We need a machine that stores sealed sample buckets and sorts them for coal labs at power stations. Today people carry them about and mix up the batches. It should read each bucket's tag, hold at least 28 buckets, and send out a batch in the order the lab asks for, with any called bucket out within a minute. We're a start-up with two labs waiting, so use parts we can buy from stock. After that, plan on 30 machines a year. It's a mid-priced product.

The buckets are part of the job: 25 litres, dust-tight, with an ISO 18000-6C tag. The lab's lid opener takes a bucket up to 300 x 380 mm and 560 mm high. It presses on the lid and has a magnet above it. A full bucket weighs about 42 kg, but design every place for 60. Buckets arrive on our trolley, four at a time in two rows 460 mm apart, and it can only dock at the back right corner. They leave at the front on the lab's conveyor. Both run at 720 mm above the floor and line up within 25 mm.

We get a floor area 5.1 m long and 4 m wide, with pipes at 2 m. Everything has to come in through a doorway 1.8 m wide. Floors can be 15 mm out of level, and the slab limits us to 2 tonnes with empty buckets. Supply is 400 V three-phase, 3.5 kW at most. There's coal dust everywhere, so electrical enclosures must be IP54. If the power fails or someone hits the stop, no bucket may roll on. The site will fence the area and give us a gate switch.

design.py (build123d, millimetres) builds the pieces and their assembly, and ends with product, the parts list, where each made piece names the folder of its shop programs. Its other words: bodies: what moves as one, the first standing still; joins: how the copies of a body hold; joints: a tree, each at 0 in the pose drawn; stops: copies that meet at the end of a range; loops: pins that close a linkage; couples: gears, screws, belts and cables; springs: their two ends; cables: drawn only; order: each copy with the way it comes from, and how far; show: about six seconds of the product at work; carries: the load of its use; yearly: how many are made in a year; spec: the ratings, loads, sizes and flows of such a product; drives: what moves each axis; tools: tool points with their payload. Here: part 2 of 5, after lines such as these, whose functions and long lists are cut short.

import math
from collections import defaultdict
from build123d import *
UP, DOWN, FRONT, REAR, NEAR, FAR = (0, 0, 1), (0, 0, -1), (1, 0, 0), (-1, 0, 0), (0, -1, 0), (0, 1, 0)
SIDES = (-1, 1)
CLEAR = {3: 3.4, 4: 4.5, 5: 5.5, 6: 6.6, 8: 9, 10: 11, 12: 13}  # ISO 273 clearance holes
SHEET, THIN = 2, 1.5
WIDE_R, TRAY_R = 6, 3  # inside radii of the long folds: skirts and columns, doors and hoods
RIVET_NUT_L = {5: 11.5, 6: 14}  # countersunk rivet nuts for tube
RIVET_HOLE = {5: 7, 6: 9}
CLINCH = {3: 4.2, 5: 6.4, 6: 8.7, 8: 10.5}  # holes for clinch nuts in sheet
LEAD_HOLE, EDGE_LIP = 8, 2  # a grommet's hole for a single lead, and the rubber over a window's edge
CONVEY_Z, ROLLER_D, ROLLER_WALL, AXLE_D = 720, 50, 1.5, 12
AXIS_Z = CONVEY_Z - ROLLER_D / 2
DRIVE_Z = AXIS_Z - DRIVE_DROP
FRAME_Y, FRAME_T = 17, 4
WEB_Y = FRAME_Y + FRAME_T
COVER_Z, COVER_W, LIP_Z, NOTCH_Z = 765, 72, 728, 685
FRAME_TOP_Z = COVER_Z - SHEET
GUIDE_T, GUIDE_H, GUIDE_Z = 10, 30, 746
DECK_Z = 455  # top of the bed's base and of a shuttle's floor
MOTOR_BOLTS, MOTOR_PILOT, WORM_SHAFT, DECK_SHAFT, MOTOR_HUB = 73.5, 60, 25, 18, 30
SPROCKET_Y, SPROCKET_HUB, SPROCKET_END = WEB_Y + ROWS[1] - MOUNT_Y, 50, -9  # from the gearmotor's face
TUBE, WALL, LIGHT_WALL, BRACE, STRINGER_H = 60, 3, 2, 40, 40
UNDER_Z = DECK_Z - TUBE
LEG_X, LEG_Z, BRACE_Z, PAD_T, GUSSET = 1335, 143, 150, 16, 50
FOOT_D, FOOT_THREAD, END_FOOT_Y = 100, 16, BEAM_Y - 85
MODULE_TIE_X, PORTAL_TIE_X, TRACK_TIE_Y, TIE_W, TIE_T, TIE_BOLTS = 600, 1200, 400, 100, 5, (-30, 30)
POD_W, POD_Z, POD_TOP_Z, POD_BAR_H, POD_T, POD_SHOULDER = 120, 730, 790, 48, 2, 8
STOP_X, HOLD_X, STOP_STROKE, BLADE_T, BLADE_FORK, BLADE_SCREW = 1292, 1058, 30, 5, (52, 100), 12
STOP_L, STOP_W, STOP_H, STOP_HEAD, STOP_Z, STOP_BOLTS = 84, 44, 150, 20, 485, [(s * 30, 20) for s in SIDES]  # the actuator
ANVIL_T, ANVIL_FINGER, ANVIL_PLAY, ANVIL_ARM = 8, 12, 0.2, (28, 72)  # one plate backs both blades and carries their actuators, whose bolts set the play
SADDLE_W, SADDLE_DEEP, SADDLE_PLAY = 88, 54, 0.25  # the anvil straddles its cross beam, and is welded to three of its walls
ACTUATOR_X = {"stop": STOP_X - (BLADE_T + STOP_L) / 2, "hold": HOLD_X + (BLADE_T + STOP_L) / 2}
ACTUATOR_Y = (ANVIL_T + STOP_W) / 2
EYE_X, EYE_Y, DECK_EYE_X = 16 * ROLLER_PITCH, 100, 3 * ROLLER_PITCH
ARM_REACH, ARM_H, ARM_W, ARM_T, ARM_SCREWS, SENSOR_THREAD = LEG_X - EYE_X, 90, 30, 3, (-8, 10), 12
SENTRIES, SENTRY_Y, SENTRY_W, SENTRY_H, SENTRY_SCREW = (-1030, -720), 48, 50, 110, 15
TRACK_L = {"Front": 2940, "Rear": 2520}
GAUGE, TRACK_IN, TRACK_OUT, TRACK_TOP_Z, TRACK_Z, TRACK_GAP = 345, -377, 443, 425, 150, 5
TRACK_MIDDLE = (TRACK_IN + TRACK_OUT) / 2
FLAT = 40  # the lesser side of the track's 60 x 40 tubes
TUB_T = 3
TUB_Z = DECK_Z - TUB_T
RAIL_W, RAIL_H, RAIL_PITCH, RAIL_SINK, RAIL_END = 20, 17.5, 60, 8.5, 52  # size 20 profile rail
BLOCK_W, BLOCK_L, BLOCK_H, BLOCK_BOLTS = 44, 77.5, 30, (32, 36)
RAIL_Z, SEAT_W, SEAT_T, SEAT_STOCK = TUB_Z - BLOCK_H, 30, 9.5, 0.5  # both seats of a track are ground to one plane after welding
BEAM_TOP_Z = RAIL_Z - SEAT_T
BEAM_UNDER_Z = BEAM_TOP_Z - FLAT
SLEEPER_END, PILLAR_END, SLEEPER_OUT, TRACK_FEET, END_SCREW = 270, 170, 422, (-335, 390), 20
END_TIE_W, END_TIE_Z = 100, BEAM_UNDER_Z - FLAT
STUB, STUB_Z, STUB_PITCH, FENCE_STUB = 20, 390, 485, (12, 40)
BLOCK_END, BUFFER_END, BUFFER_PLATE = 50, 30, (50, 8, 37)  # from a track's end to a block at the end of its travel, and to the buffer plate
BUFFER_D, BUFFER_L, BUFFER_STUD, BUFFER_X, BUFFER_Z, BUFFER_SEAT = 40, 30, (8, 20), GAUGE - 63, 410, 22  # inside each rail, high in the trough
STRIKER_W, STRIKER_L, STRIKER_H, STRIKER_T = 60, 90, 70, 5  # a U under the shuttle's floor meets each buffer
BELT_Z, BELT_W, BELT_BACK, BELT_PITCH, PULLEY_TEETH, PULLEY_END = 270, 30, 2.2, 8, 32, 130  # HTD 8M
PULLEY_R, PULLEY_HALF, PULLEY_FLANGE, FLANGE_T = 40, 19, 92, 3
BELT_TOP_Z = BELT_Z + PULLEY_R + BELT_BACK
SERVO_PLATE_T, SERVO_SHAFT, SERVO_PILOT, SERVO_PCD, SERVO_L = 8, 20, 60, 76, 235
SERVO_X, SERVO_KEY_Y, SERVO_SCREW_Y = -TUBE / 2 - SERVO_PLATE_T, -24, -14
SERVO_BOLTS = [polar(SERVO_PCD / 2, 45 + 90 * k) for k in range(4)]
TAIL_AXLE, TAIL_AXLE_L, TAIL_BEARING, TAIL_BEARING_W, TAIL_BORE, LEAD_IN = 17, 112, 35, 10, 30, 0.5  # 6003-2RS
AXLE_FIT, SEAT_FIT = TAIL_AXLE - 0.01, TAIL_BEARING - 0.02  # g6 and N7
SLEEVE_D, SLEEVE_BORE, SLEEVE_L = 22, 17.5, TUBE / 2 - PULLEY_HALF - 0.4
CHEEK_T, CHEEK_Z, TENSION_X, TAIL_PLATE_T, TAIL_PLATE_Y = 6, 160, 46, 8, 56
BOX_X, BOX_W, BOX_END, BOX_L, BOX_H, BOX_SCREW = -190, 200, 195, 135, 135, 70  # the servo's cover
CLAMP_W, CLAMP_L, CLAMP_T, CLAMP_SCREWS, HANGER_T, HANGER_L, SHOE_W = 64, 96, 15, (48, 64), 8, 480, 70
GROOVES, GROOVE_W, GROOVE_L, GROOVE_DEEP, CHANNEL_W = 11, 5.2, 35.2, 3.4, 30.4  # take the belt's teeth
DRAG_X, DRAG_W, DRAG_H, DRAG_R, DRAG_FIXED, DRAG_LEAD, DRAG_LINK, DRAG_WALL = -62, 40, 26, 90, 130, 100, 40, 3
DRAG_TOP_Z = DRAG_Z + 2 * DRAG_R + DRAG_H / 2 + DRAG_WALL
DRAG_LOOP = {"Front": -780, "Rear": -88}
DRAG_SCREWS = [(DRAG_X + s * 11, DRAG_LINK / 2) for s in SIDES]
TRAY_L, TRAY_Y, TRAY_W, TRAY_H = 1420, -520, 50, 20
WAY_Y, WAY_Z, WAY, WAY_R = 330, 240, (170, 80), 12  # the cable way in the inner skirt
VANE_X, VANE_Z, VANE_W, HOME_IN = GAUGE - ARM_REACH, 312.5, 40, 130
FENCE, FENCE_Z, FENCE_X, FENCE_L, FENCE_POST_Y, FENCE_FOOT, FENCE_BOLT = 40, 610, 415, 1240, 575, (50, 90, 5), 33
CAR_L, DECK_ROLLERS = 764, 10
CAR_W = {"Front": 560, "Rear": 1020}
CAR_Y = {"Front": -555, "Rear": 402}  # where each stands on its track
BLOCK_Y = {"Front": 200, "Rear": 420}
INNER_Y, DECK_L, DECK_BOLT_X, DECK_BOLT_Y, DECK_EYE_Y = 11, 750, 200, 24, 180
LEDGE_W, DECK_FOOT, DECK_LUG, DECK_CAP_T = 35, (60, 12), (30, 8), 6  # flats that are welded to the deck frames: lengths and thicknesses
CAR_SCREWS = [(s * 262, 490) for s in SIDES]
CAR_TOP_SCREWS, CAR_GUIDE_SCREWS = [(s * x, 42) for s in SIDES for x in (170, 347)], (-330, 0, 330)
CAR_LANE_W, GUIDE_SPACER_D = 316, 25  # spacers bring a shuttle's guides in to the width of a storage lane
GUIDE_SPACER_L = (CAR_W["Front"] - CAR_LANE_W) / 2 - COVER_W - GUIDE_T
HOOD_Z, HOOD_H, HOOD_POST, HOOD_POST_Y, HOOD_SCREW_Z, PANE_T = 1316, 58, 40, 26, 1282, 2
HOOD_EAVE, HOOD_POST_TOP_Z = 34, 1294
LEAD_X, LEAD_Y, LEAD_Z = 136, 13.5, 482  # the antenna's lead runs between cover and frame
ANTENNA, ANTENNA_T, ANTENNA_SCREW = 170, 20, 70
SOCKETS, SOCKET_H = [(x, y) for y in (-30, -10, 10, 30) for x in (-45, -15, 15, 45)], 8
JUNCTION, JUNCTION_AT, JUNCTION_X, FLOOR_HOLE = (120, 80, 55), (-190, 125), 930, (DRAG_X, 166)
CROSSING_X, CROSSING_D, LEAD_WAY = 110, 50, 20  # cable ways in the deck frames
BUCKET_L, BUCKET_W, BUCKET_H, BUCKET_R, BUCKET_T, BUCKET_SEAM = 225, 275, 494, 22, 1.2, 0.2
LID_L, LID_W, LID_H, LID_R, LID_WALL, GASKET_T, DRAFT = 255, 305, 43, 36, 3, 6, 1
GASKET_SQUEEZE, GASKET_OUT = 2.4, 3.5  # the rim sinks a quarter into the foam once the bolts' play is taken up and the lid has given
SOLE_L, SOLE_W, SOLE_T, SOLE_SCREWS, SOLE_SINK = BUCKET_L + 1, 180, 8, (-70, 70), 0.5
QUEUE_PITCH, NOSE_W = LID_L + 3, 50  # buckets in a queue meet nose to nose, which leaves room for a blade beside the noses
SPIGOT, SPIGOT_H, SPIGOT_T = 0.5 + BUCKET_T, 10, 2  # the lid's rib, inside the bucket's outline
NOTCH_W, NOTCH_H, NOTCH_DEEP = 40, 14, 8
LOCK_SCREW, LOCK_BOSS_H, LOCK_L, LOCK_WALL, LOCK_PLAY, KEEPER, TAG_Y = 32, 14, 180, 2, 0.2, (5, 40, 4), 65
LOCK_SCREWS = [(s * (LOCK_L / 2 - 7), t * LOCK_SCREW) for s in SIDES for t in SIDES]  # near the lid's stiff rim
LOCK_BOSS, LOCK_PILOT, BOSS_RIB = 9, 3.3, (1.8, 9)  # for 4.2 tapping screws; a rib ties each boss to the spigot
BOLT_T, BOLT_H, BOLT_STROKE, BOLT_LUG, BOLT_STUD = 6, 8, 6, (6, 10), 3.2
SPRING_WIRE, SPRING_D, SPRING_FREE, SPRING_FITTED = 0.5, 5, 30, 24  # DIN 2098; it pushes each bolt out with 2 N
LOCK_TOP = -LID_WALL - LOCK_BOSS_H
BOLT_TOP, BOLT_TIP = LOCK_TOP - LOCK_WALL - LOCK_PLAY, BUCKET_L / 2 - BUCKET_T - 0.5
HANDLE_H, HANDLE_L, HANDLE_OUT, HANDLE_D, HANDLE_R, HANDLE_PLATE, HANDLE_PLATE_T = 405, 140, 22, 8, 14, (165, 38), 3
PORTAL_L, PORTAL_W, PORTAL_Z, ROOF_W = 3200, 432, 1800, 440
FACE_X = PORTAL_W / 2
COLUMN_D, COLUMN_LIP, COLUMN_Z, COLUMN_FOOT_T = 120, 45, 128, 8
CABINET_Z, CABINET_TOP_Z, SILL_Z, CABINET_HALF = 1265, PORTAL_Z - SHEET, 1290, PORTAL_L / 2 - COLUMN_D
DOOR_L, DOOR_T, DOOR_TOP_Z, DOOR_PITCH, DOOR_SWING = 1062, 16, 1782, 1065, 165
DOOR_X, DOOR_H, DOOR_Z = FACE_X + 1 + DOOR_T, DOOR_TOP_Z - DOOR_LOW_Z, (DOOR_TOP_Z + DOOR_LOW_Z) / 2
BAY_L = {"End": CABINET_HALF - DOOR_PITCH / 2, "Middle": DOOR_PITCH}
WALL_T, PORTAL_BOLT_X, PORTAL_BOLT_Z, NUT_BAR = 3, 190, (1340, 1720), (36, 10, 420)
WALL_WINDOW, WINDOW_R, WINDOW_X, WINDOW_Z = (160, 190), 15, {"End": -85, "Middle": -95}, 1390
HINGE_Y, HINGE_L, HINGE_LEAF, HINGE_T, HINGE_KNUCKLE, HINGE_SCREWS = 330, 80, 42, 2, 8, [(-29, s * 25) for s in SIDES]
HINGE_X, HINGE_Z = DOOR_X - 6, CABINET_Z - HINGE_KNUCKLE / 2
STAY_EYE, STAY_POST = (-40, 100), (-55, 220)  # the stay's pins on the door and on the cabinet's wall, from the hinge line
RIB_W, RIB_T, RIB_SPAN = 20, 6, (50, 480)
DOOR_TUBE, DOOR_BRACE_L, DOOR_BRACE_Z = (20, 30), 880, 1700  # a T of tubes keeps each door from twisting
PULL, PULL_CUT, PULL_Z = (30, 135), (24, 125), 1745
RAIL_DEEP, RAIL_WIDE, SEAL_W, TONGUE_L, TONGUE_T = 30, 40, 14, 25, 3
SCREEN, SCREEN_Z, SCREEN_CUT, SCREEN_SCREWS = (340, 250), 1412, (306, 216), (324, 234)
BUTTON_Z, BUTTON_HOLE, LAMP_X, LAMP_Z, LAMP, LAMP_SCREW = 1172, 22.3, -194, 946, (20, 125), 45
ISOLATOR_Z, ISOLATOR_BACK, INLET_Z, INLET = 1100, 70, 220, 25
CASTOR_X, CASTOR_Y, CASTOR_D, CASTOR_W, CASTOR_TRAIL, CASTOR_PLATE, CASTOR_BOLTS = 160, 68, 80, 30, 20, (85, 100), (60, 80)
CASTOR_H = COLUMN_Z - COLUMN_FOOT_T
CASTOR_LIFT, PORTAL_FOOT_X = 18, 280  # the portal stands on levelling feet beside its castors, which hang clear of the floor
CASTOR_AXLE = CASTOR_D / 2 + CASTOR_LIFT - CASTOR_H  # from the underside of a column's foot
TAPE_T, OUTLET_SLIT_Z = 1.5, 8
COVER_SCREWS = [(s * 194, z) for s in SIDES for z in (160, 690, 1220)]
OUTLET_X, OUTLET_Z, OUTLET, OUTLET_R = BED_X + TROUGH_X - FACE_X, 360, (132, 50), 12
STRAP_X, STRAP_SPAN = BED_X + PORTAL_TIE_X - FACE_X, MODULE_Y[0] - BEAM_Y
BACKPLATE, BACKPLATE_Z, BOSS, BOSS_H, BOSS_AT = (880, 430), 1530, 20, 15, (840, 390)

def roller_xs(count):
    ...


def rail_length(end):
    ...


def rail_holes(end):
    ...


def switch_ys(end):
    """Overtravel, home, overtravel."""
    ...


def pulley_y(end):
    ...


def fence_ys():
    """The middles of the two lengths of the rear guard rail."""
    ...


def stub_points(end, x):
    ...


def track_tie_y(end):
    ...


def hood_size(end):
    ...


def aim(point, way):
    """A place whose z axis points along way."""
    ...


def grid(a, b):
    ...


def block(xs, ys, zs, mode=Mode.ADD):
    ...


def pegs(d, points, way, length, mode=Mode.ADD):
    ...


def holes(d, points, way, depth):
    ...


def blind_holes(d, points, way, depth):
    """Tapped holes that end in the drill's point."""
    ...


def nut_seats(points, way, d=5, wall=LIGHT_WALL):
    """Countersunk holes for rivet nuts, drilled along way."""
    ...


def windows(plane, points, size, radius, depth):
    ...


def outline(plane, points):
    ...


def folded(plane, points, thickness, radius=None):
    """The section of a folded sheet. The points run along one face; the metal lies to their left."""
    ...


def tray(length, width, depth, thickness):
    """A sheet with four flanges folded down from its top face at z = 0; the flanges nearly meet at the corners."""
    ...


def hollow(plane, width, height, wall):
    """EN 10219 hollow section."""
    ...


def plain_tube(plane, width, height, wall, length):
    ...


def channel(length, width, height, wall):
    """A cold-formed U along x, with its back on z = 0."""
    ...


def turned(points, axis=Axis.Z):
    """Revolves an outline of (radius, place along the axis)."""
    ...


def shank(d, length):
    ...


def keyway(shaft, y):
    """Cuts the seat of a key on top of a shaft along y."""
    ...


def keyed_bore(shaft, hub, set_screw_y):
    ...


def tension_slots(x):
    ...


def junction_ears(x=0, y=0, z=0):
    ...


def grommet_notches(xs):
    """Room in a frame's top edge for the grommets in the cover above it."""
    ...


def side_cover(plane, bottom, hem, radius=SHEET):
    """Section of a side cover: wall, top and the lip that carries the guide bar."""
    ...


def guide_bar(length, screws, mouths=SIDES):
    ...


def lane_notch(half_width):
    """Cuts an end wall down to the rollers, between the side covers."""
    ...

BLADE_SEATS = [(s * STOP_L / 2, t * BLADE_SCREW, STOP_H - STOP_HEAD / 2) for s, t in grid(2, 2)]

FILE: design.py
def make_stop_blade():
    """A fork: its prongs rise on each side of the soles' noses."""
    (inner, outer), low, top = BLADE_FORK, STOP_H - STOP_HEAD + 2, CONVEY_Z - 3 - STOP_Z
    side = [(inner, low), (outer, top - STOP_STROKE - 15), (outer, top - 5), (outer - 5, top), (inner, top), (inner, top - STOP_STROKE)]
    with BuildPart() as blade:
        extrude(outline(Plane.YZ, side + [(-y, z) for y, z in side[::-1]]), amount=BLADE_T / 2, both=True)
        holes(CLEAR[6], [(-BLADE_T, ACTUATOR_Y + y, z) for _, y, z in BLADE_SEATS[:2]], FRONT, 2 * BLADE_T)
    return blade.part


def make_stop_anvil():
    """Its two fingers reach up between the rollers, so that a queue pushes on the frame and not on an actuator."""
    stop, hold = (x - LEG_X + BLADE_T / 2 + ANVIL_PLAY for x in (STOP_X, HOLD_X))
    (low, high), foot, neck, top = ANVIL_ARM, TUBE / 2 - 2 * WALL, AXIS_Z - 5 - DECK_Z, CONVEY_Z - 4 - DECK_Z
    finger = lambda face, root: [(root, high), (face + ANVIL_FINGER, neck), (face + ANVIL_FINGER, top), (face, top), (face, high)]
    leg = [(TUBE / 2 + SADDLE_PLAY, 0), (TUBE / 2 + SADDLE_PLAY, -SADDLE_DEEP), (SADDLE_W / 2, -SADDLE_DEEP), (SADDLE_W / 2, 0)]
    saddle = [(-x, z) for x, z in leg[::-1]] + leg
    with BuildPart() as anvil:
        extrude(outline(Plane.XZ, [*saddle, *finger(stop, foot), *finger(hold, hold + 50)[:-1], (hold, low), (-SADDLE_W / 2 - low, low)]), amount=ANVIL_T / 2, both=True)
        holes(6, [(x + u - LEG_X, -ANVIL_T, STOP_Z - DECK_Z + z) for x in ACTUATOR_X.values() for u, z in STOP_BOLTS], FAR, 2 * ANVIL_T)
    return anvil.part


ARM_LINE = [(-ARM_REACH - 16, ARM_H - ARM_T), (-27, ARM_H - ARM_T), (-27, 0), (20, 0)]


def make_sensor_arm():
    with BuildPart() as arm:
        extrude(folded(Plane.XZ, ARM_LINE, ARM_T), amount=ARM_W / 2, both=True)
        holes(CLEAR[5], [(x, 0, 0) for x in ARM_SCREWS], UP, ARM_T)
        holes(SENSOR_THREAD, [(-ARM_REACH, 0, ARM_H)], DOWN, ARM_T)
    return arm.part


SENTRY_LINE = [(-26, 0), (0, 0), (0, SENTRY_H)]
SENTRY_EYE = [(8, 0, SENTRY_H - 20 + s * 12) for s in SIDES]


def make_photocell_post():
    with BuildPart() as post:
        extrude(folded(Plane.YZ, SENTRY_LINE, SHEET), amount=SENTRY_W / 2, both=True)
        holes(CLEAR[5], [(s * SENTRY_SCREW, -17, 0) for s in SIDES], UP, SHEET)
        holes(CLEAR[3], SENTRY_EYE, NEAR, SHEET)
    return post.part


def make_block_photocell():
    with BuildPart() as cell:
        block((0, 32), (0, 24), (SENTRY_H - 38, SENTRY_H - 2))
        fillet(cell.edges().filter_by(Axis.Y), 4)
        pegs(18, [(20, 24, SENTRY_H - 16)], FAR, 8)
        holes(3, SENTRY_EYE, FAR, 9)
    return cell.part


def make_junction_box():
    length, width, height = JUNCTION
    with BuildPart() as box:
        block((-length / 2, length / 2), (-width / 2, width / 2), (0, height))
        fillet(box.edges().filter_by(Axis.Z), 6)
        block((-length / 2 - 20, length / 2 + 20), (-12, 12), (0, 4))
        holes(CLEAR[5], junction_ears(), UP, 4)
        pegs(19, [(*SOCKETS[0], height)], UP, SOCKET_H)  # the trunk's gland
        pegs(14, [(x, y, height) for x, y in SOCKETS[1:]], UP, SOCKET_H)  # keyed M12 sockets
    return box.part


# ---------------------------------------------------------------- Track frames

def make_rail_beam(end):
    return plain_tube(Plane.XZ, TUBE, FLAT, WALL, TRACK_L[end] - 2 * TRACK_GAP)


def make_rail_seat(end):
    with BuildPart() as seat:
        block((-SEAT_W / 2, SEAT_W / 2), (-rail_length(end) / 2, rail_length(end) / 2), (-SEAT_T, 0))
        holes(5, [(0, y, 0) for y in rail_holes(end)], DOWN, SEAT_T)
    return seat.part


def make_track_sill(end):
    with BuildPart() as sill:
        extrude(hollow(Plane.XZ, TUBE, FLAT, LIGHT_WALL), amount=TRACK_L[end] / 2 - TRACK_GAP, both=True)
        nut_seats([(0, s * y, -FLAT / 2) for s in SIDES for y in (*[track_tie_y(end) + v for v in TIE_BOLTS], TRACK_L[end] / 2 - END_SCREW)], UP)
        nut_seats([(x, y, FLAT / 2) for y in switch_ys(end) for x in ARM_SCREWS], DOWN)
    return sill.part


def make_sleeper():
    with BuildPart() as sleeper:
        extrude(hollow(Plane.YZ.offset(-GAUGE - TUBE / 2), TUBE, FLAT, LIGHT_WALL), amount=SLEEPER_OUT + GAUGE + TUBE / 2)
        holes(FOOT_THREAD + 2, [(x, 0, -FLAT / 2) for x in TRACK_FEET], UP, LIGHT_WALL)
    return sleeper.part


def make_pillar():
    return plain_tube(Plane.XY, TUBE, FLAT, LIGHT_WALL, BEAM_UNDER_Z - TRACK_Z - FLAT)


def make_end_tie():
    with BuildPart() as tie:
        extrude(hollow(Plane.YZ, END_TIE_W, FLAT, LIGHT_WALL), amount=GAUGE + TUBE / 2, both=True)
        nut_seats([(BOX_X + s * BOX_SCREW, -END_TIE_W / 4, FLAT / 2) for s in SIDES], DOWN)
    return tie.part


def make_skirt_stub():
    length = TRACK_OUT - SHEET - GAUGE - TUBE / 2
    with BuildPart() as stub:
        block((-length, 0), (-STUB / 2, STUB / 2), (-STUB / 2, STUB / 2))
        blind_holes(8, [(0, 0, 0)], REAR, 20)
    return stub.part


def make_fence_stub():
    thickness, height = FENCE_STUB
    with BuildPart() as stub:
        block((GAUGE + TUBE / 2 - FENCE_X, TRACK_OUT - SHEET - WIDE_R - FENCE_X), (-thickness / 2, thickness / 2), (-height, 0))
        blind_holes(6, [(0, 0, 0)], DOWN, 18)
    return stub.part


def make_buffer_plate():
    """It stands on a rail beam, and its wing reaches down the beam's inner side to the end tie."""
    (width, thickness, height), x, z = BUFFER_PLATE, BUFFER_X - GAUGE, BUFFER_Z - BEAM_TOP_Z
    wing = [(-width / 2, z + BUFFER_SEAT), (x - BUFFER_SEAT, z + BUFFER_SEAT), (x - BUFFER_SEAT, -FLAT), (-TUBE / 2, -FLAT), (-TUBE / 2, 0)]
    with BuildPart() as plate:
        extrude(outline(Plane.XZ, [(width / 2, 0), (width / 2, height), (-width / 2, height), *wing]), amount=thickness / 2, both=True)
        holes(BUFFER_STUD[0], [(x, -thickness, z)], FAR, 2 * thickness)
    return plate.part


def make_inner_skirt(end):
    half = TRACK_L[end] / 2 - TRACK_GAP
    with BuildPart() as skirt:
        block((TRACK_IN, TRACK_IN + SHEET), (-half, half), (TRACK_Z, TRACK_TOP_Z))
        windows(Plane.YZ.offset(TRACK_IN), [(WAY_Y, WAY_Z)], WAY, WAY_R, SHEET)
    return skirt.part


def fence_bolts(z):
    return [(FENCE_X, y + s * FENCE_POST_Y + t * FENCE_BOLT, z) for y in fence_ys() for s in SIDES for t in SIDES]


def make_outer_skirt(end):
    with BuildPart() as skirt:
        section = [(TRACK_OUT - 38, TRACK_Z), (TRACK_OUT, TRACK_Z), (TRACK_OUT, TRACK_TOP_Z), (TRACK_OUT - 58, TRACK_TOP_Z)]
        extrude(folded(Plane.XZ, section, SHEET, WIDE_R), amount=TRACK_L[end] / 2 - TRACK_GAP - 0.5, both=True)
        holes(CLEAR[8], stub_points(end, TRACK_OUT), REAR, SHEET)
        if end == "Rear":
            holes(CLEAR[6], fence_bolts(TRACK_TOP_Z), DOWN, SHEET)
    return skirt.part


def make_track_end_skirt():
    """It fits either end, and so has two sets of holes."""
    half, under = TRACK_OUT - TRACK_MIDDLE, TRACK_Z - SHEET
    with BuildPart() as skirt:
        extrude(folded(Plane.YZ, [(-32, under), (0, under), (0, TRACK_TOP_Z), (-16, TRACK_TOP_Z)], SHEET), amount=half, both=True)
        for s in SIDES:
            block((s * (half - 62), s * half), (-16, 0), (TRACK_TOP_Z - 5, TRACK_TOP_Z), Mode.SUBTRACT)
        holes(CLEAR[5], [(s * (x - TRACK_MIDDLE), -END_SCREW, under) for s in SIDES for x in (-GAUGE, 0, GAUGE)], UP, SHEET)
    return skirt.part


def make_fence_rail():
    return plain_tube(Plane.XZ, FENCE, FENCE, LIGHT_WALL, FENCE_L)


def make_fence_post():
    return plain_tube(Plane.XY, FENCE, FENCE, LIGHT_WALL, FENCE_Z - FENCE - TRACK_TOP_Z - FENCE_FOOT[2])


def make_fence_foot():
    width, length, thickness = FENCE_FOOT
    with BuildPart() as foot:
        block((-width / 2, width / 2), (-length / 2, length / 2), (0, thickness))
        holes(CLEAR[6], [(0, s * FENCE_BOLT, 0) for s in SIDES], UP, thickness)
    return foot.part


def make_tube_plug():
    with BuildPart() as plug:
        for size, radius, length in ((FENCE, 4, 4), (FENCE - 4, 2, -14)):  # its ribs are drawn pressed flat
            with BuildSketch():
                RectangleRounded(size, size, radius)
            extrude(amount=length)
    return plug.part


# ---------------------------------------------------------------- Rails, belt drive and cable chain

def rail_section(play):
    w, waist = RAIL_W / 2 + play, 7.3 + play
    half = [(w, -play), (w, 8), (waist, 10), (waist, 12), (w, 14), (w, RAIL_H - 1 + play), (w - 1, RAIL_H + play)]
    return outline(Plane.XZ, half + [(-x, z) for x, z in half[::-1]])


def make_rail(end):
    with BuildPart() as rail:
        extrude(rail_section(0), amount=rail_length(end) / 2, both=True)
        with Locations(*[(0, y, RAIL_H) for y in rail_holes(end)]):
            CounterBoreHole(3, 4.75, RAIL_SINK)
    return rail.part


def make_rail_block():
    with BuildPart() as carriage:
        block((-BLOCK_W / 2, BLOCK_W / 2), (-25, 25), (4.6, BLOCK_H))
        block((0.5 - BLOCK_W / 2, BLOCK_W / 2 - 0.5), (-BLOCK_L / 2, BLOCK_L / 2), (4.6, BLOCK_H - 1))  # end caps with wipers
        extrude(rail_section(0.1), amount=BLOCK_L / 2, both=True, mode=Mode.SUBTRACT)
        holes(5, [(x, y, BLOCK_H) for x, y in grid(*BLOCK_BOLTS)], DOWN, 6)
    return carriage.part


def make_buffer():
    with BuildPart() as buffer:
        turned([(0, BUFFER_L), (BUFFER_D / 2 - 2, BUFFER_L), (BUFFER_D / 2, BUFFER_L - 2), (BUFFER_D / 2, 0), *shank(*BUFFER_STUD)])
    return buffer.part


def make_servo_plate():
    with BuildPart() as plate:
        block((-55, 100), (-SERVO_PLATE_T, 0), (CHEEK_Z - BELT_Z, END_TIE_Z - BELT_Z))
        holes(SERVO_PILOT + 0.4, [(0, 0, 0)], NEAR, SERVO_PLATE_T)
        holes(CLEAR[6], [(x, 0, z) for x, z in SERVO_BOLTS], NEAR, SERVO_PLATE_T)
    return plate.part


def make_servo_motor():
    """A size 80 planetary gearhead and a 60 mm servo motor with its brake and encoder; the face is at y = 0."""
    with BuildPart() as unit:
        for half, ys in ((40, (75, 100)), (30, (100, SERVO_L - 25))):
            block((-half, half), ys, (-half, half))
        fillet(unit.edges().filter_by(Axis.Y), 7)
        turned([(0, -3), (SERVO_PILOT / 2, -3), (SERVO_PILOT / 2, 0), (44, 0), (44, 14), (40, 14), (40, 75), (0, 75)], Axis.Y)
        pegs(56, [(0, SERVO_L - 25, 0)], FAR, 25)
        pegs(18, [(0, y, -30) for y in (160, 195)], DOWN, 10)  # sockets for power with brake, and for the encoder
        holes(6, [(x, 0, z) for x, z in SERVO_BOLTS], FAR, 12)
        holes(MOTOR_HUB + 0.1, [(0, -3, 0)], FAR, 40)
        holes(50.2, [(0, 29.9, 0)], FAR, 20.2)
    return unit.part


def make_servo_shaft():
    r, hub = SERVO_SHAFT / 2, MOTOR_HUB / 2
    with BuildPart() as shaft:
        turned([(0, -40), (r - 1, -40), (r, -39), (r, SPROCKET_END), (hub, SPROCKET_END), (hub, 30), (25, 30), (25, 50), (0, 50)], Axis.Y)
        keyway(SERVO_SHAFT, SERVO_KEY_Y)
    return shaft.part


def make_drive_pulley():
    face, flange = PULLEY_HALF - FLANGE_T, PULLEY_FLANGE / 2
    with BuildPart() as pulley:
        with BuildSketch(Plane.XZ.offset(-SERVO_X)):
            Circle(PULLEY_R)
            with PolarLocations(PULLEY_R, PULLEY_TEETH):
                SlotOverall(2 * GROOVE_DEEP + 0.2, GROOVE_W, mode=Mode.SUBTRACT)
        extrude(amount=face, both=True)
        pegs(2 * flange, [(0, SERVO_X + y, 0) for y in (-PULLEY_HALF, face)], FAR, FLANGE_T)
        pegs(SPROCKET_HUB, [(0, SERVO_X, 0)], FAR, SPROCKET_END - SERVO_X)
        keyed_bore(SERVO_SHAFT, SPROCKET_HUB, SERVO_SCREW_Y)
    return pulley.part


def make_servo_cover():
    with BuildPart() as cover:
        extrude(folded(Plane.YZ, [(BOX_L, 0), (0, 0), (0, -BOX_H)], THIN), amount=BOX_W / 2 - 2 * THIN, both=True)
        sides = [(BOX_W / 2, -50), (BOX_W / 2, 0), (-BOX_W / 2, 0), (-BOX_W / 2, -50)]
        extrude(folded(Plane.XZ.offset(-2 * THIN), sides, THIN), amount=-80)
        holes(CLEAR[5], [(s * BOX_SCREW, BOX_END - TRACK_GAP - 0.75 * END_TIE_W, 0) for s in SIDES], DOWN, THIN)
    return cover.part


def make_tail_cheek():
    with BuildPart() as cheek:
        block((-CHEEK_T / 2, CHEEK_T / 2), (-TAIL_PLATE_Y, 45), (CHEEK_Z - BELT_Z, END_TIE_Z - BELT_Z))
        with BuildSketch(Plane.YZ):
            with Locations((30, 0)):
                SlotCenterToCenter(76, TAIL_AXLE + 0.3)
        extrude(amount=CHEEK_T, both=True, mode=Mode.SUBTRACT)
    return cheek.part


def make_tail_plate():
    with BuildPart() as plate:
        block((-TUBE, TUBE), (-TAIL_PLATE_Y - TAIL_PLATE_T, -TAIL_PLATE_Y), (TRACK_Z + FLAT - BELT_Z, END_TIE_Z - BELT_Z))
        holes(CLEAR[8], [(s * TENSION_X, -TAIL_PLATE_Y, 0) for s in SIDES], NEAR, TAIL_PLATE_T)
    return plate.part


def make_tail_drum():
    seat, face = SEAT_FIT / 2, PULLEY_HALF - FLANGE_T
    half = [(PULLEY_R, face), (PULLEY_FLANGE / 2, face), (PULLEY_FLANGE / 2, PULLEY_HALF), (seat + LEAD_IN, PULLEY_HALF), (seat, PULLEY_HALF - LEAD_IN),
            (seat, PULLEY_HALF - TAIL_BEARING_W), (TAIL_BORE / 2, PULLEY_HALF - TAIL_BEARING_W)]
    with BuildPart() as drum:
        turned(half + [(r, -z) for r, z in half[::-1]])
    return drum.part


def make_tail_axle():
    with BuildPart() as axle:
        Cylinder(AXLE_FIT / 2, TAIL_AXLE_L)
        chamfer(axle.edges().filter_by(GeomType.CIRCLE), 2 * LEAD_IN)
        holes(8, [(0, -TAIL_AXLE, s * TENSION_X) for s in SIDES], FAR, 2 * TAIL_AXLE)
    return axle.part


def ring(bore, outside, width):
    with BuildPart() as part:
        turned([(bore / 2, 0), (outside / 2, 0), (outside / 2, width), (bore / 2, width)])
    return part.part


def make_tail_sleeve():
    return ring(SLEEVE_BORE, SLEEVE_D, SLEEVE_L)


def make_belt(end):
    with BuildPart() as belt:
        with BuildSketch(Plane.YZ):
            SlotCenterToCenter(2 * pulley_y(end), 2 * (PULLEY_R + BELT_BACK))
            SlotCenterToCenter(2 * pulley_y(end), 2 * PULLEY_R, mode=Mode.SUBTRACT)  # the back without its teeth
        extrude(amount=BELT_W / 2, both=True)
    return belt.part


def groove_ys():
    return [(k - (GROOVES - 1) / 2) * BELT_PITCH for k in range(GROOVES)]


def make_belt_clamp():
    with BuildPart() as clamp:
        block((-CLAMP_W / 2, CLAMP_W / 2), (-CLAMP_L / 2, CLAMP_L / 2), (-CLAMP_T, 0))
        block((-CHANNEL_W / 2, CHANNEL_W / 2), (-CLAMP_L / 2, CLAMP_L / 2), (-BELT_BACK, 0), Mode.SUBTRACT)
        with BuildSketch():
            with Locations(*[(0, y) for y in groove_ys()]):
                SlotOverall(GROOVE_L, GROOVE_W)
        extrude(amount=-BELT_BACK - GROOVE_DEEP, mode=Mode.SUBTRACT)
        holes(6, [(x, y, 0) for x, y in grid(*CLAMP_SCREWS)], DOWN, CLAMP_T)
    return clamp.part


TRAY_NUTS = [(DRAG_FIXED + y - TRAY_Y, x - DRAG_X, 0) for x, y in DRAG_SCREWS]


def make_chain_tray():
    with BuildPart() as guide:
        channel(TRAY_L, TRAY_W, TRAY_H, SHEET)
        holes(CLINCH[5], TRAY_NUTS, UP, SHEET)
    return guide.part


def make_cable_chain(end):
    """Side links, cross bars and the fixed foot, about the middle of the loop."""
    lower, upper, half = DRAG_FIXED - DRAG_LOOP[end], CAR_Y[end] + DRAG_LEAD - DRAG_LOOP[end], DRAG_H / 2
    bars = [Pos(0, y, -DRAG_R) for y in range(20, lower - 10, DRAG_LINK)] + [Pos(0, y, DRAG_R) for y in range(20, upper - 10, DRAG_LINK)]
    bars += [Rot(180 * (k + 0.5) / 7, 0, 0) * Pos(0, 0, DRAG_R) for k in range(7)]
    with BuildPart() as chain:
        with BuildSketch(Plane.YZ):
            with BuildLine():
                for r in (DRAG_R - half, DRAG_R + half):
                    Line((lower + DRAG_LINK, -r), (0, -r))
                    ThreePointArc((0, -r), (-r, 0), (0, r))
                    Line((0, r), (upper + DRAG_LINK, r))
                Line((lower + DRAG_LINK, -DRAG_R - half), (lower + DRAG_LINK, half - DRAG_R))
                Line((upper + DRAG_LINK, DRAG_R + half), (upper + DRAG_LINK, DRAG_R - half))
            make_face()
        extrude(amount=DRAG_W / 2, both=True)  # the links of each side are one band
        Box(DRAG_W - 2 * DRAG_WALL, 2 * TRAY_L, 3 * DRAG_R, mode=Mode.SUBTRACT)
        with Locations(*[bar * Pos(0, 0, s * (half - 2.4)) for bar in bars for s in SIDES]):
            Box(DRAG_W - 2 * DRAG_WALL, 16, 2)
        block((-DRAG_W / 2, DRAG_W / 2), (lower, lower + DRAG_LINK), (-DRAG_R - half, DRAG_WALL - DRAG_R - half))
        holes(CLEAR[5], [(x - DRAG_X, lower + y, -DRAG_R - half) for x, y in DRAG_SCREWS], UP, DRAG_WALL)
    return chain.part


def make_chain_end():
    """The cable chain's moving end bracket, which grips the last link from outside."""
    inside = DRAG_W / 2 + 0.1
    with BuildPart() as bracket:
        block((-inside - 2.5, inside + 2.5), (0, DRAG_LINK), (-DRAG_H - DRAG_WALL, 0))
        block((-inside, inside), (0, DRAG_LINK), (-DRAG_H - DRAG_WALL, 0.1 - DRAG_WALL), Mode.SUBTRACT)
        holes(5, [(x - DRAG_X, y, 0) for x, y in DRAG_SCREWS], DOWN, DRAG_WALL)
    return bracket.part


# ---------------------------------------------------------------- Shuttles

def block_places(end):
    return grid(2 * GAUGE, 2 * BLOCK_Y[end])


def block_screws(end, z):
    return [(x + u, y + v, z) for x, y in block_places(end) for u, v in grid(*BLOCK_BOLTS)]

def deck_bolts(end, z):
    lines = [CAR_W[end] / 2 - FRAME_Y - DECK_BOLT_Y] + [INNER_Y + DECK_BOLT_Y] * (end == "Rear")
    return [(x, y, z) for line in lines for x, y in grid(2 * DECK_BOLT_X, 2 * line)]


def deck_eyes(end):
    """The places of the sensor arms on a shuttle's floor."""
    ys = [s * (CAR_W[end] / 2 - DECK_EYE_Y) for s in (SIDES if end == "Rear" else SIDES[:1])]
    return [Pos(s * (DECK_EYE_X - ARM_REACH), y, DECK_Z) * Rot(0, 0, 90 + 90 * s) for y in ys for s in SIDES]


def tub_nuts(end):
    return junction_ears(*JUNCTION_AT, TUB_Z) + [(eye * Pos(x, 0, -TUB_T)).position for eye in deck_eyes(end) for x in ARM_SCREWS]


def make_tub(end):
    half, top = CAR_L / 2, FRAME_TOP_Z - 2.5
    with BuildPart() as tub:
        extrude(folded(Plane.XZ, [(-half, top), (-half, TUB_Z), (half, TUB_Z), (half, top)], TUB_T), amount=CAR_W[end] / 2 - SHEET - 0.5, both=True)
        lane_notch(CAR_W[end] / 2)
        holes(CLEAR[5], block_screws(end, TUB_Z), UP, TUB_T)
        holes(CLEAR[8], deck_bolts(end, TUB_Z), UP, TUB_T)
        holes(12, [(x, y, TUB_Z) for x, y in grid(*CLAMP_SCREWS) + [(x, DRAG_LEAD + y) for x, y in DRAG_SCREWS]], UP, TUB_T)  # they let a driver reach the hangers' screws
        holes(44, [(*FLOOR_HOLE, TUB_Z)], UP, TUB_T)
        holes(CLINCH[5], tub_nuts(end), UP, TUB_T)
    return tub.part


def make_grommet(bore, hole, panel_t):
    flange = hole / 2 + 1.5
    with BuildPart() as grommet:
        turned([(bore / 2, -1.5), (flange, -1.5), (flange, 0), (hole / 2, 0), (hole / 2, panel_t), (flange, panel_t), (flange, panel_t + 1.5), (bore / 2, panel_t + 1.5)])
    return grommet.part


def window_flanges(size, radius, panel_t):
    """Fills a window in a panel that lies beyond y = 0, with a flange on each face."""
    for y, beyond, thickness in ((0, 4, 1.5), (panel_t, 0, panel_t), (panel_t + 1.5, 4, 1.5)):
        with BuildSketch(Plane.XZ.offset(-y)) as layer:
            RectangleRounded(size[0] + 2 * beyond, size[1] + 2 * beyond, radius + beyond)
        extrude(layer.sketch, amount=thickness)


def make_edge_strip(size, radius, panel_t):
    with BuildPart() as strip:
        window_flanges(size, radius, panel_t)
        windows(Plane.XZ, [(0, 0)], [side - 2 * EDGE_LIP for side in size], radius - EDGE_LIP, 2 * panel_t + 2)
    return strip.part


def make_rivet_nut(d):
    body, length = RIVET_HOLE[d] / 2, RIVET_NUT_L[d]
    with BuildPart() as nut:
        turned([(d / 2, 0), (body + 1, 0), (body, -1), (body, -length), (d / 2, -length)])  # without the fold that setting raises
    return nut.part


def make_clinch_nut(d, blind=False):
    body, height = (7.9, 11) if blind else {3: (6.3, 1.5), 5: (8.7, 2), 6: (11, 4), 8: (12.7, 5.5)}[d]
    with BuildPart() as nut:
        turned([(0, -0.9), (CLINCH[d] / 2, -0.9), (CLINCH[d] / 2, 0), (body / 2, 0), (body / 2, height), (0, height)])
        holes(d, [(0, 0, -0.9)], UP, height + 0.9 - 2 * blind)
    return nut.part


def hanger(tip, web, z, thickness):
    """The line of a Z that is welded under a shuttle's floor."""
    return [(tip, z), (web, z), (web, TUB_Z - thickness), (web + 30, TUB_Z - thickness)]


CHAIN_HANGER = hanger(DRAG_X - DRAG_W / 2, DRAG_X + DRAG_W / 2 + 7, DRAG_TOP_Z, TUB_T)
VANE_LINE = hanger(VANE_X - 15, VANE_X + 21, VANE_Z, TUB_T)


def make_belt_hanger():
    """A web that widens to a rib, and carries the belt's pull out to the deck frames."""
    side = [(CLAMP_L / 2, BELT_TOP_Z), (CLAMP_L / 2, BELT_TOP_Z + 25), (HANGER_L / 2, TUB_Z - 40), (HANGER_L / 2, TUB_Z)]
    with BuildPart() as web:
        extrude(outline(Plane.YZ.offset(SHOE_W / 2), side + [(-y, z) for y, z in side[::-1]]), amount=HANGER_T)
    return web.part


def make_belt_shoe():
    with BuildPart() as shoe:
        block((-SHOE_W / 2, SHOE_W / 2), (-CLAMP_L / 2, CLAMP_L / 2), (0, HANGER_T))
        holes(CLEAR[6], [(x, y, 0) for x, y in grid(*CLAMP_SCREWS)], UP, HANGER_T)
    return shoe.part


def make_chain_hanger():
    with BuildPart() as angle:
        extrude(folded(Plane.XZ, CHAIN_HANGER, TUB_T), amount=DRAG_LINK / 2, both=True)
        holes(CLEAR[5], [(x, 0, DRAG_TOP_Z) for x, _ in DRAG_SCREWS], UP, TUB_T)
    return angle.part


STRIKER_LINE = [(STRIKER_W / 2, -STRIKER_L), (STRIKER_W / 2, 0), (-STRIKER_W / 2, 0), (-STRIKER_W / 2, -STRIKER_L)]


def make_striker():
    with BuildPart() as striker:
        extrude(folded(Plane.XY, STRIKER_LINE, STRIKER_T), amount=STRIKER_H / 2, both=True)
    return striker.part


def make_switch_vane():
    with BuildPart() as vane:
        extrude(folded(Plane.XZ, VANE_LINE, TUB_T), amount=VANE_W / 2, both=True)
    return vane.part


def deck_frame(top):
    block((-DECK_L / 2, DECK_L / 2), (FRAME_Y, WEB_Y), (DECK_Z, top))
    holes(CLEAR[8], [(x, FRAME_Y, AXIS_Z) for x in roller_xs(DECK_ROLLERS)], FAR, FRAME_T)


def ledge(length, thickness, d, points):
    """A flat with tapped holes, which stands out from the inner face of a deck frame; its top is at z = 0."""
    with BuildPart() as flat:
        block((-length / 2, length / 2), (WEB_Y, WEB_Y + LEDGE_W), (-thickness, 0))
        holes(d, [(x, y, 0) for x, y in points], DOWN, thickness)
    return flat.part


def make_deck_foot():
    return ledge(*DECK_FOOT, 8, [(0, FRAME_Y + DECK_BOLT_Y)])


def make_deck_lug():
    return ledge(*DECK_LUG, 6, [(0, FRAME_Y + DECK_BOLT_Y)])


def make_deck_cap():
    return ledge(DECK_L, DECK_CAP_T, 5, CAR_TOP_SCREWS)


def make_outer_deck_frame():
    with BuildPart() as frame:
        deck_frame(FRAME_TOP_Z)
        tension_slots(0)
        holes(CLINCH[6], [(x, FRAME_Y, z) for x, z in CAR_SCREWS], FAR, FRAME_T)
        holes(LEAD_WAY, [(s * LEAD_X, FRAME_Y, LEAD_Z) for s in SIDES], FAR, FRAME_T)
        grommet_notches([s * LEAD_X for s in SIDES])
    return frame.part


def make_inner_deck_frame():
    with BuildPart() as frame:
        deck_frame(POD_Z)
        holes(CROSSING_D, [(s * CROSSING_X, FRAME_Y, DRIVE_Z) for s in SIDES], FAR, FRAME_T)
    return frame.part


def make_shuttle_cover():
    with BuildPart() as cover:
        extrude(side_cover(Plane.YZ, TUB_Z, False), amount=CAR_L / 2, both=True)
        holes(CLEAR[6], [(x, 0, z) for x, z in CAR_SCREWS], FAR, SHEET)
        holes(CLEAR[5], [(x, y, COVER_Z) for x, y in CAR_TOP_SCREWS], DOWN, SHEET)
        holes(CLINCH[5], [(x, COVER_W, GUIDE_Z) for x in CAR_GUIDE_SCREWS], NEAR, SHEET)
        holes(LEAD_HOLE, [(s * LEAD_X, LEAD_Y, COVER_Z) for s in SIDES], DOWN, SHEET)
    return cover.part


def make_shuttle_guide():
    return guide_bar(CAR_L - 12, CAR_GUIDE_SCREWS)


def make_guide_spacer():
    with BuildPart() as spacer:
        pegs(GUIDE_SPACER_D, [(0, 0, 0)], UP, GUIDE_SPACER_L)
        holes(CLEAR[5], [(0, 0, 0)], UP, GUIDE_SPACER_L)
    return spacer.part


def make_hood_post():
    with BuildPart() as post:
        extrude(hollow(Plane.XY, HOOD_POST, HOOD_POST, LIGHT_WALL), amount=HOOD_POST_TOP_Z - COVER_Z)
        nut_seats([(0, -HOOD_POST / 2, HOOD_SCREW_Z - COVER_Z)], FAR)
    return post.part


def make_hood(end):
    length, width = hood_size(end)
    with BuildPart() as hood:
        tray(length, width, HOOD_H, THIN)
        holes(CLEAR[5], [(s * (length / 2 - HOOD_EAVE), -width / 2, HOOD_SCREW_Z - HOOD_Z) for s in SIDES], FAR, width)
        windows(Plane.XY, [(0, s * (width / 2 - 110)) for s in SIDES], (length - 80, 120), 15, THIN)
        if end == "Rear":
            windows(Plane.XY, [(0, 0)], (length - 80, 220), 15, THIN)
    return hood.part


def make_pane(end):
    length, width = hood_size(end)
    with BuildPart() as pane:
        with BuildSketch():
            RectangleRounded(length - 10, width - 10, 3)
        extrude(amount=PANE_T)
    return pane.part


def make_antenna():
    with BuildPart() as antenna:
        with BuildSketch():
            RectangleRounded(ANTENNA, ANTENNA, 12)
        extrude(amount=-ANTENNA_T)
        holes(CLEAR[6], [(s * ANTENNA_SCREW, 0, 0) for s in SIDES], DOWN, ANTENNA_T)
    return antenna.part


# ---------------------------------------------------------------- Buckets

def bucket_outline(inset, mode=Mode.ADD):
    RectangleRounded(BUCKET_L - 2 * inset, BUCKET_W - 2 * inset, BUCKET_R - inset, mode=mode)


def make_bucket_body():
    with BuildPart() as body:
        with BuildSketch(Plane.XY.offset(SOLE_T)):
            bucket_outline(0)
            bucket_outline(BUCKET_T, Mode.SUBTRACT)
            with Locations((-BUCKET_L / 2, 0)):
                Rectangle(10, BUCKET_SEAM, mode=Mode.SUBTRACT)  # the welded seam
        extrude(amount=BUCKET_H - SOLE_T)
    return body.part


def make_bucket_floor():
    with BuildPart() as bottom:
        with BuildSketch():
            bucket_outline(BUCKET_T + 0.05)
        extrude(amount=THIN)
        holes(CLINCH[5], [(x, 0, 0) for x in SOLE_SCREWS], UP, THIN)
    return bottom.part


def make_bucket_sole():
    """Slides on the rollers while a stop holds it, and always lies on three of them."""
    with BuildPart() as sole:
        with BuildSketch():
            RectangleRounded(SOLE_L, SOLE_W, 6)
            RectangleRounded(QUEUE_PITCH, NOSE_W, 3)
        extrude(amount=SOLE_T)
        with Locations(*[aim((x, 0, 0), DOWN) for x in SOLE_SCREWS]):
            CounterSinkHole(CLEAR[5] / 2, 5.6 + SOLE_SINK, counter_sink_angle=90)
    return sole.part


def make_latch_keeper():
    reach, width, height = KEEPER
    with BuildPart() as keeper:
        block((-reach, 0), (-width / 2, width / 2), (0, height))
    return keeper.part


def make_handle_plate():
    with BuildPart() as plate:
        with BuildSketch():
            RectangleRounded(*HANDLE_PLATE, 4)
        extrude(amount=HANDLE_PLATE_T)
    return plate.part


def make_handle():
    with BuildPart() as handle:
        with BuildLine(Plane.XZ):
            FilletPolyline((-HANDLE_L / 2, 0), (-HANDLE_L / 2, HANDLE_OUT), (HANDLE_L / 2, HANDLE_OUT), (HANDLE_L / 2, 0), radius=HANDLE_R)
        with BuildSketch():
            with Locations((-HANDLE_L / 2, 0)):
                Circle(HANDLE_D / 2)
        sweep()
    return handle.part


def lid_block(inset, top):
    """The lid's outside, or its hollow, rising with draft from the rim."""
    with BuildSketch(Plane.XY.offset(-LID_H)) as rim:
        RectangleRounded(LID_L - 2 * inset, LID_W - 2 * inset, LID_R - inset)
    with BuildPart(mode=Mode.PRIVATE) as solid:
        extrude(rim.sketch, amount=LID_H + top, taper=DRAFT)
        chamfer(solid.edges().group_by(Axis.Z)[-1], 2.5 - inset / 3)
        with BuildSketch(Plane.XY.offset(-NOTCH_H - inset)):
            with Locations((LID_L / 2, 0)):
                RectangleRounded(2 * (NOTCH_DEEP + inset), NOTCH_W + 2 * inset, 3 + inset)
        extrude(amount=NOTCH_H + inset, taper=-DRAFT, mode=Mode.SUBTRACT)
    return solid.part


def make_lid():
    rib_end = BUCKET_L / 2 - SPIGOT - SPIGOT_T / 2
    with BuildPart() as lid:
        add(lid_block(0, 0))
        add(lid_block(LID_WALL, -LID_WALL), mode=Mode.SUBTRACT)
        for inset, taper, mode in ((SPIGOT, DRAFT, Mode.ADD), (SPIGOT + SPIGOT_T, -DRAFT, Mode.SUBTRACT)):
            with BuildSketch(Plane.XY.offset(-LID_WALL)):
                bucket_outline(inset)
            extrude(amount=-SPIGOT_H, taper=taper, mode=mode)
        with BuildSketch(Plane.XY.offset(-LID_WALL)):  # screw bosses
            with Locations(*LOCK_SCREWS):
                RegularPolygon(LOCK_BOSS / 2, 8, major_radius=False)
        extrude(amount=-LOCK_BOSS_H, taper=DRAFT)
        with BuildSketch(Plane.XY.offset(-LID_WALL)):
            with Locations(*[(math.copysign(rib_end + abs(x), x) / 2, y) for x, y in LOCK_SCREWS]):
                Rectangle(rib_end - LOCK_SCREWS[-1][0], BOSS_RIB[0])
        extrude(amount=-BOSS_RIB[1], taper=DRAFT)
        holes(LOCK_PILOT, [(x, y, LOCK_TOP) for x, y in LOCK_SCREWS], UP, LOCK_BOSS_H)
        pegs(BOLT_STUD, [(s * (LOCK_L / 2 + BOLT_STROKE + BOLT_LUG[0] + BOLT_STUD / 2), 0, -LID_WALL) for s in SIDES], DOWN, 10)  # they stop the bolts
    return lid.part


def make_lid_gasket():
    with BuildPart() as gasket:
        with BuildSketch():
            bucket_outline(-GASKET_OUT)
            bucket_outline(SPIGOT, Mode.SUBTRACT)
        extrude(amount=GASKET_T)
    return gasket.part


LOCK_BORE = [(y, BOLT_TOP - BOLT_H / 2 + z) for y, z in (grid(BOLT_T + 2 * LOCK_PLAY, BOLT_H + 2 * LOCK_PLAY)[k] for k in (0, 2, 3, 1))]
LOCK_SECTION = [(LOCK_BORE[1][0] + LOCK_WALL, LOCK_BORE[1][1] - LOCK_WALL), (LOCK_BORE[1][0] + LOCK_WALL, LOCK_TOP - LOCK_WALL), (LOCK_SCREW + 7, LOCK_TOP - LOCK_WALL), (LOCK_SCREW + 7, LOCK_TOP)]
LOCK_SECTION += [(-y, z) for y, z in LOCK_SECTION[::-1]]


def make_lid_lock():
    """The lock's case: an extruded tube for both bolts and their spring, with a wing on each side for the screws."""
    with BuildPart() as case:
        extrude(outline(Plane.YZ, LOCK_SECTION), amount=LOCK_L / 2, both=True)
        extrude(outline(Plane.YZ, LOCK_BORE), amount=LOCK_L / 2, both=True, mode=Mode.SUBTRACT)
        holes(4.5, [(x, y, LOCK_TOP) for x, y in LOCK_SCREWS], DOWN, LOCK_WALL)
    return case.part


def make_lock_bolt():
    """Of magnetic stainless steel. Its ramp rides over the keeper, and its lug runs between the case and a stud of the lid."""
    tail, lug, (lug_w, lug_h), low = SPRING_FITTED / 2, LOCK_L / 2 + BOLT_STROKE, BOLT_LUG, BOLT_TOP - BOLT_H
    with BuildPart() as bolt:
        extrude(outline(Plane.XZ, [(tail, low), (BOLT_TIP - 5.5, low), (BOLT_TIP, BOLT_TOP - 1.5), (BOLT_TIP, BOLT_TOP), (lug + lug_w, BOLT_TOP), (lug + lug_w, BOLT_TOP + lug_h),
                                   (lug, BOLT_TOP + lug_h), (lug, BOLT_TOP), (tail, BOLT_TOP)]), amount=BOLT_T / 2, both=True)
    return bolt.part


def make_lock_spring():
    return ring(SPRING_D - SPRING_WIRE, SPRING_D + SPRING_WIRE, SPRING_FITTED)


def make_tapping_screw():  # 4.2 x 13
    with BuildPart() as screw:
        turned([(0, 3.5), (2.5, 3.5), (4, 2), (4, 0), *shank(4.2, 13)])
        with PolarLocations(0, 2, angular_range=180):
            with Locations((0, 0, 3.5)):
                Box(4.4, 1, 4, mode=Mode.SUBTRACT)
    return screw.part


def make_tag():
    with BuildPart() as tag:
        turned([(0, 0), (17, 0), (17, -2), (16, -3), (0, -3)])
    return tag.part


# ---------------------------------------------------------------- Columns

def column():
    lip = FACE_X - COLUMN_LIP
    extrude(folded(Plane.XY.offset(COLUMN_Z), [(-lip, COLUMN_D), (-FACE_X, COLUMN_D), (-FACE_X, 0), (FACE_X, 0), (FACE_X, COLUMN_D), (lip, COLUMN_D)], SHEET, WIDE_R), amount=CABINET_TOP_Z - COLUMN_Z)
    holes(CLEAR[10], portal_bolts(COLUMN_D), NEAR, SHEET)
    holes(CLINCH[5], [(x, COLUMN_D, z) for x, z in COVER_SCREWS], NEAR, SHEET)


def portal_bolts(y):
    return [(s * PORTAL_BOLT_X, y, z) for s in SIDES for z in PORTAL_BOLT_Z]


def make_screen_column():
    with BuildPart() as shell:
        column()
        windows(Plane.XZ, [(0, SCREEN_Z)], SCREEN_CUT, 3, SHEET)
        holes(CLEAR[4], [(x, 0, SCREEN_Z + z) for x, z in grid(*SCREEN_SCREWS)], FAR, SHEET)
        holes(BUTTON_HOLE, [(0, 0, BUTTON_Z)], FAR, SHEET)
        holes(CLEAR[3], [(LAMP_X, 0, LAMP_Z + s * LAMP_SCREW) for s in SIDES], FAR, SHEET)
        holes(8, [(LAMP_X, 0, LAMP_Z)], FAR, SHEET)
    return shell.part


def make_supply_column():
    with BuildPart() as shell:
        column()
        holes(BUTTON_HOLE, [(FACE_X, COLUMN_D / 2, ISOLATOR_Z)], REAR, SHEET)
        holes(INLET + 0.5, [(FACE_X, COLUMN_D / 2, INLET_Z)], REAR, SHEET)
    return shell.part


def castor_bolts(z):
    return [(s * CASTOR_X + x, CASTOR_Y + y, z) for s in SIDES for x, y in grid(*CASTOR_BOLTS)]


def make_column_foot():
    with BuildPart() as foot:
        with BuildSketch(Plane.XY.offset(CASTOR_H)):
            with Locations((0, COLUMN_D / 2)):
                RectangleRounded(2 * PORTAL_FOOT_X + TUBE, COLUMN_D, WIDE_R + SHEET)
        extrude(amount=COLUMN_FOOT_T)
        holes(8, castor_bolts(CASTOR_H), UP, COLUMN_FOOT_T)
        holes(FOOT_THREAD + 2, [(s * PORTAL_FOOT_X, COLUMN_D / 2, CASTOR_H) for s in SIDES], UP, COLUMN_FOOT_T)
        holes(6, [(s * STRAP_X + x, COLUMN_D / 2, CASTOR_H) for s in SIDES for x in TIE_BOLTS], UP, COLUMN_FOOT_T)
    return foot.part


def make_nut_bar():
    width, thickness, length = NUT_BAR
    middle = sum(PORTAL_BOLT_Z) / 2
    with BuildPart() as bar:
        block((-width / 2, width / 2), (-thickness, 0), (middle - length / 2, middle + length / 2))
        holes(10, [(0, 0, z) for z in PORTAL_BOLT_Z], NEAR, thickness)
    return bar.part


def make_column_cover():
    with BuildPart() as cover:
        block((4 - FACE_X, FACE_X - 4), (0, THIN), (CASTOR_H + 2, CABINET_Z - 2))
        holes(CLEAR[5], [(x, 0, z) for x, z in COVER_SCREWS], FAR, THIN)
        windows(Plane.XZ, [(OUTLET_X, OUTLET_Z)], OUTLET, OUTLET_R, THIN)
    return cover.part


def make_cable_entry():
    with BuildPart() as entry:
        window_flanges(OUTLET, OUTLET_R, THIN)
        windows(Plane.XZ, [(0, OUTLET_SLIT_Z)], (OUTLET[0] - 8, 9), 2, 4 * THIN)  # its lips close round each cable
    return entry.part


def make_cover_tape():
    """Seals a column's cover against the lips, the foot and the cabinet's floor."""
    half = FACE_X - 4
    with BuildPart() as tape:
        block((-half, half), (0, TAPE_T), (CASTOR_H + 2, CABINET_Z))  # four strips, squeezed by 30%, are one frame
        block((30 - half, half - 30), (0, TAPE_T), (COLUMN_Z, CABINET_Z - 12), Mode.SUBTRACT)
        block((-half, half), (TAPE_T, TAPE_T + THIN), (CABINET_Z - 2, CABINET_Z))
        holes(CLEAR[5], [(x, 0, z) for x, z in COVER_SCREWS], FAR, TAPE_T)
    return tape.part


STRAP_LINE = [(COLUMN_D / 2 - 20, CASTOR_H - TIE_T), (COLUMN_D + 40, CASTOR_H - TIE_T), (COLUMN_D + 40, UNDER_Z - TIE_T), (STRAP_SPAN + 20, UNDER_Z - TIE_T)]


def make_portal_strap():
    with BuildPart() as strap:
        extrude(folded(Plane.YZ, STRAP_LINE, TIE_T), amount=TIE_W / 2, both=True)
        holes(CLEAR[6], [(x, y, z) for x in TIE_BOLTS for y, z in ((COLUMN_D / 2, CASTOR_H), (STRAP_SPAN, UNDER_Z))], DOWN, TIE_T)
    return strap.part


def make_castor_plate():
    with BuildPart() as plate:
        with BuildSketch():
            RectangleRounded(*CASTOR_PLATE, 8)
        extrude(amount=-3)
        turned([(0, -3), (30, -3), (30, -8), (6, -8), (6, -12.2), (10, -12.2), (10, -14), (0, -14)])
        holes(CLEAR[8], [(x, y, 0) for x, y in grid(*CASTOR_BOLTS)], DOWN, 3)
    return plate.part


def make_castor_fork():
    axle, inside = CASTOR_AXLE, CASTOR_W / 2 + 2
    with BuildPart() as fork:
        extrude(outline(Plane.YZ, [(26, -10), (22, -25), (-CASTOR_TRAIL + 10, axle - 11), (-CASTOR_TRAIL - 11, axle - 11), (-CASTOR_TRAIL - 13, axle), (-26, -10)]), amount=inside + 3, both=True)
        block((-inside, inside), (-60, 60), (axle - 20, -12), Mode.SUBTRACT)
        turned([(6.1, -8.1), (31, -8.1), (31, -12), (6.1, -12)])
        holes(12.2, [(0, 0, 0)], DOWN, 20)
        pegs(10, [(-inside - 7, -CASTOR_TRAIL, axle)], FRONT, 2 * inside + 14)
    return fork.part


def make_castor_wheel():
    with BuildPart() as wheel:
        half = [(5.1, CASTOR_W / 2 + 1.8), (12, CASTOR_W / 2 + 1.8), (14, 6), (28, 6), (30, CASTOR_W / 2), (CASTOR_D / 2 - 3, CASTOR_W / 2), (CASTOR_D / 2, CASTOR_W / 2 - 4)]
        turned(half + [(r, -x) for r, x in half[::-1]], Axis.X)
    return wheel.part


# ---------------------------------------------------------------- Cabinet and doors

def hinge_screws(y, z):
    return [(HINGE_X + u, y + s * HINGE_Y + v, z) for s in SIDES for u, v in HINGE_SCREWS]


def stay_reach(angle):
    """From the stay's eye to the pin on the wall, with the door open so far."""
    return Vector(STAY_POST) - Vector(STAY_EYE).rotate(Axis.Z, -angle)


def make_bay(kind):
    with BuildPart() as bay:
        extrude(folded(Plane.XZ, [(-FACE_X, CABINET_TOP_Z), (-FACE_X, CABINET_Z), (FACE_X, CABINET_Z), (FACE_X, SILL_Z)], SHEET), amount=BAY_L[kind] / 2, both=True)
        holes(CLINCH[5], hinge_screws(0, CABINET_Z), UP, SHEET)
    return bay.part


def cabinet_wall(kind):
    back, front, low = SHEET - FACE_X, FACE_X - SHEET, CABINET_Z + SHEET
    extrude(outline(Plane.XZ, [(back + 3, low), (front - 3, low), (front, low + 3), (front, CABINET_TOP_Z), (back, CABINET_TOP_Z), (back, low + 3)]), amount=WALL_T / 2, both=True)
    windows(Plane.XZ, [(WINDOW_X[kind], WINDOW_Z)], WALL_WINDOW, WINDOW_R, WALL_T)


def make_end_wall():
    with BuildPart() as wall:
        cabinet_wall("End")
        holes(CLEAR[10], portal_bolts(-WALL_T), FAR, 2 * WALL_T)
    return wall.part


def make_partition():
    """Its toe backs the sill and carries the mullion."""
    with BuildPart() as wall:
        cabinet_wall("Middle")
        block((FACE_X - RAIL_DEEP, FACE_X), (-WALL_T, WALL_T), (SILL_Z, CABINET_TOP_Z), Mode.SUBTRACT)
    return wall.part


def make_top_rail():
    return plain_tube(Plane.XZ, RAIL_DEEP, RAIL_WIDE, LIGHT_WALL, 2 * (CABINET_HALF - WALL_T))


def make_mullion():
    return plain_tube(Plane.XY, RAIL_DEEP, RAIL_WIDE, LIGHT_WALL, CABINET_TOP_Z - RAIL_WIDE - SILL_Z)


def make_roof():
    with BuildPart() as roof:
        with BuildSketch():
            RectangleRounded(ROOF_W, PORTAL_L, WIDE_R + SHEET)
        extrude(amount=SHEET)
    return roof.part


def make_boss(height=BOSS_H):
    with BuildPart() as boss:
        block((-BOSS / 2, BOSS / 2), (-BOSS / 2, BOSS / 2), (-height, 0))
        holes(6, [(0, 0, 0)], DOWN, height)
    return boss.part


def make_door():
    with BuildPart() as door:
        tray(DOOR_H, DOOR_L, DOOR_T, THIN)
        windows(Plane.XY, [(DOOR_Z - PULL_Z, 0)], PULL_CUT, 2, THIN)
    return door.part


def make_door_brace():
    return plain_tube(Plane.XZ, *DOOR_TUBE, LIGHT_WALL, DOOR_BRACE_L)


def make_door_spine():
    with BuildPart() as spine:
        extrude(hollow(Plane.XY, *DOOR_TUBE, LIGHT_WALL), amount=DOOR_BRACE_Z - DOOR_TUBE[1] / 2 - HINGE_Z - RIB_SPAN[0])
    return spine.part


def make_door_seal():
    with BuildPart() as seal:
        with BuildSketch(Plane.XY.offset(-THIN)):
            RectangleRounded(DOOR_H - 10, DOOR_L - 10, SEAL_W + 4)
            RectangleRounded(DOOR_H - 10 - 2 * SEAL_W, DOOR_L - 10 - 2 * SEAL_W, 4, mode=Mode.SUBTRACT)
        extrude(amount=FACE_X + THIN - DOOR_X)  # squeezed by 30%, and without its hollow
    return seal.part
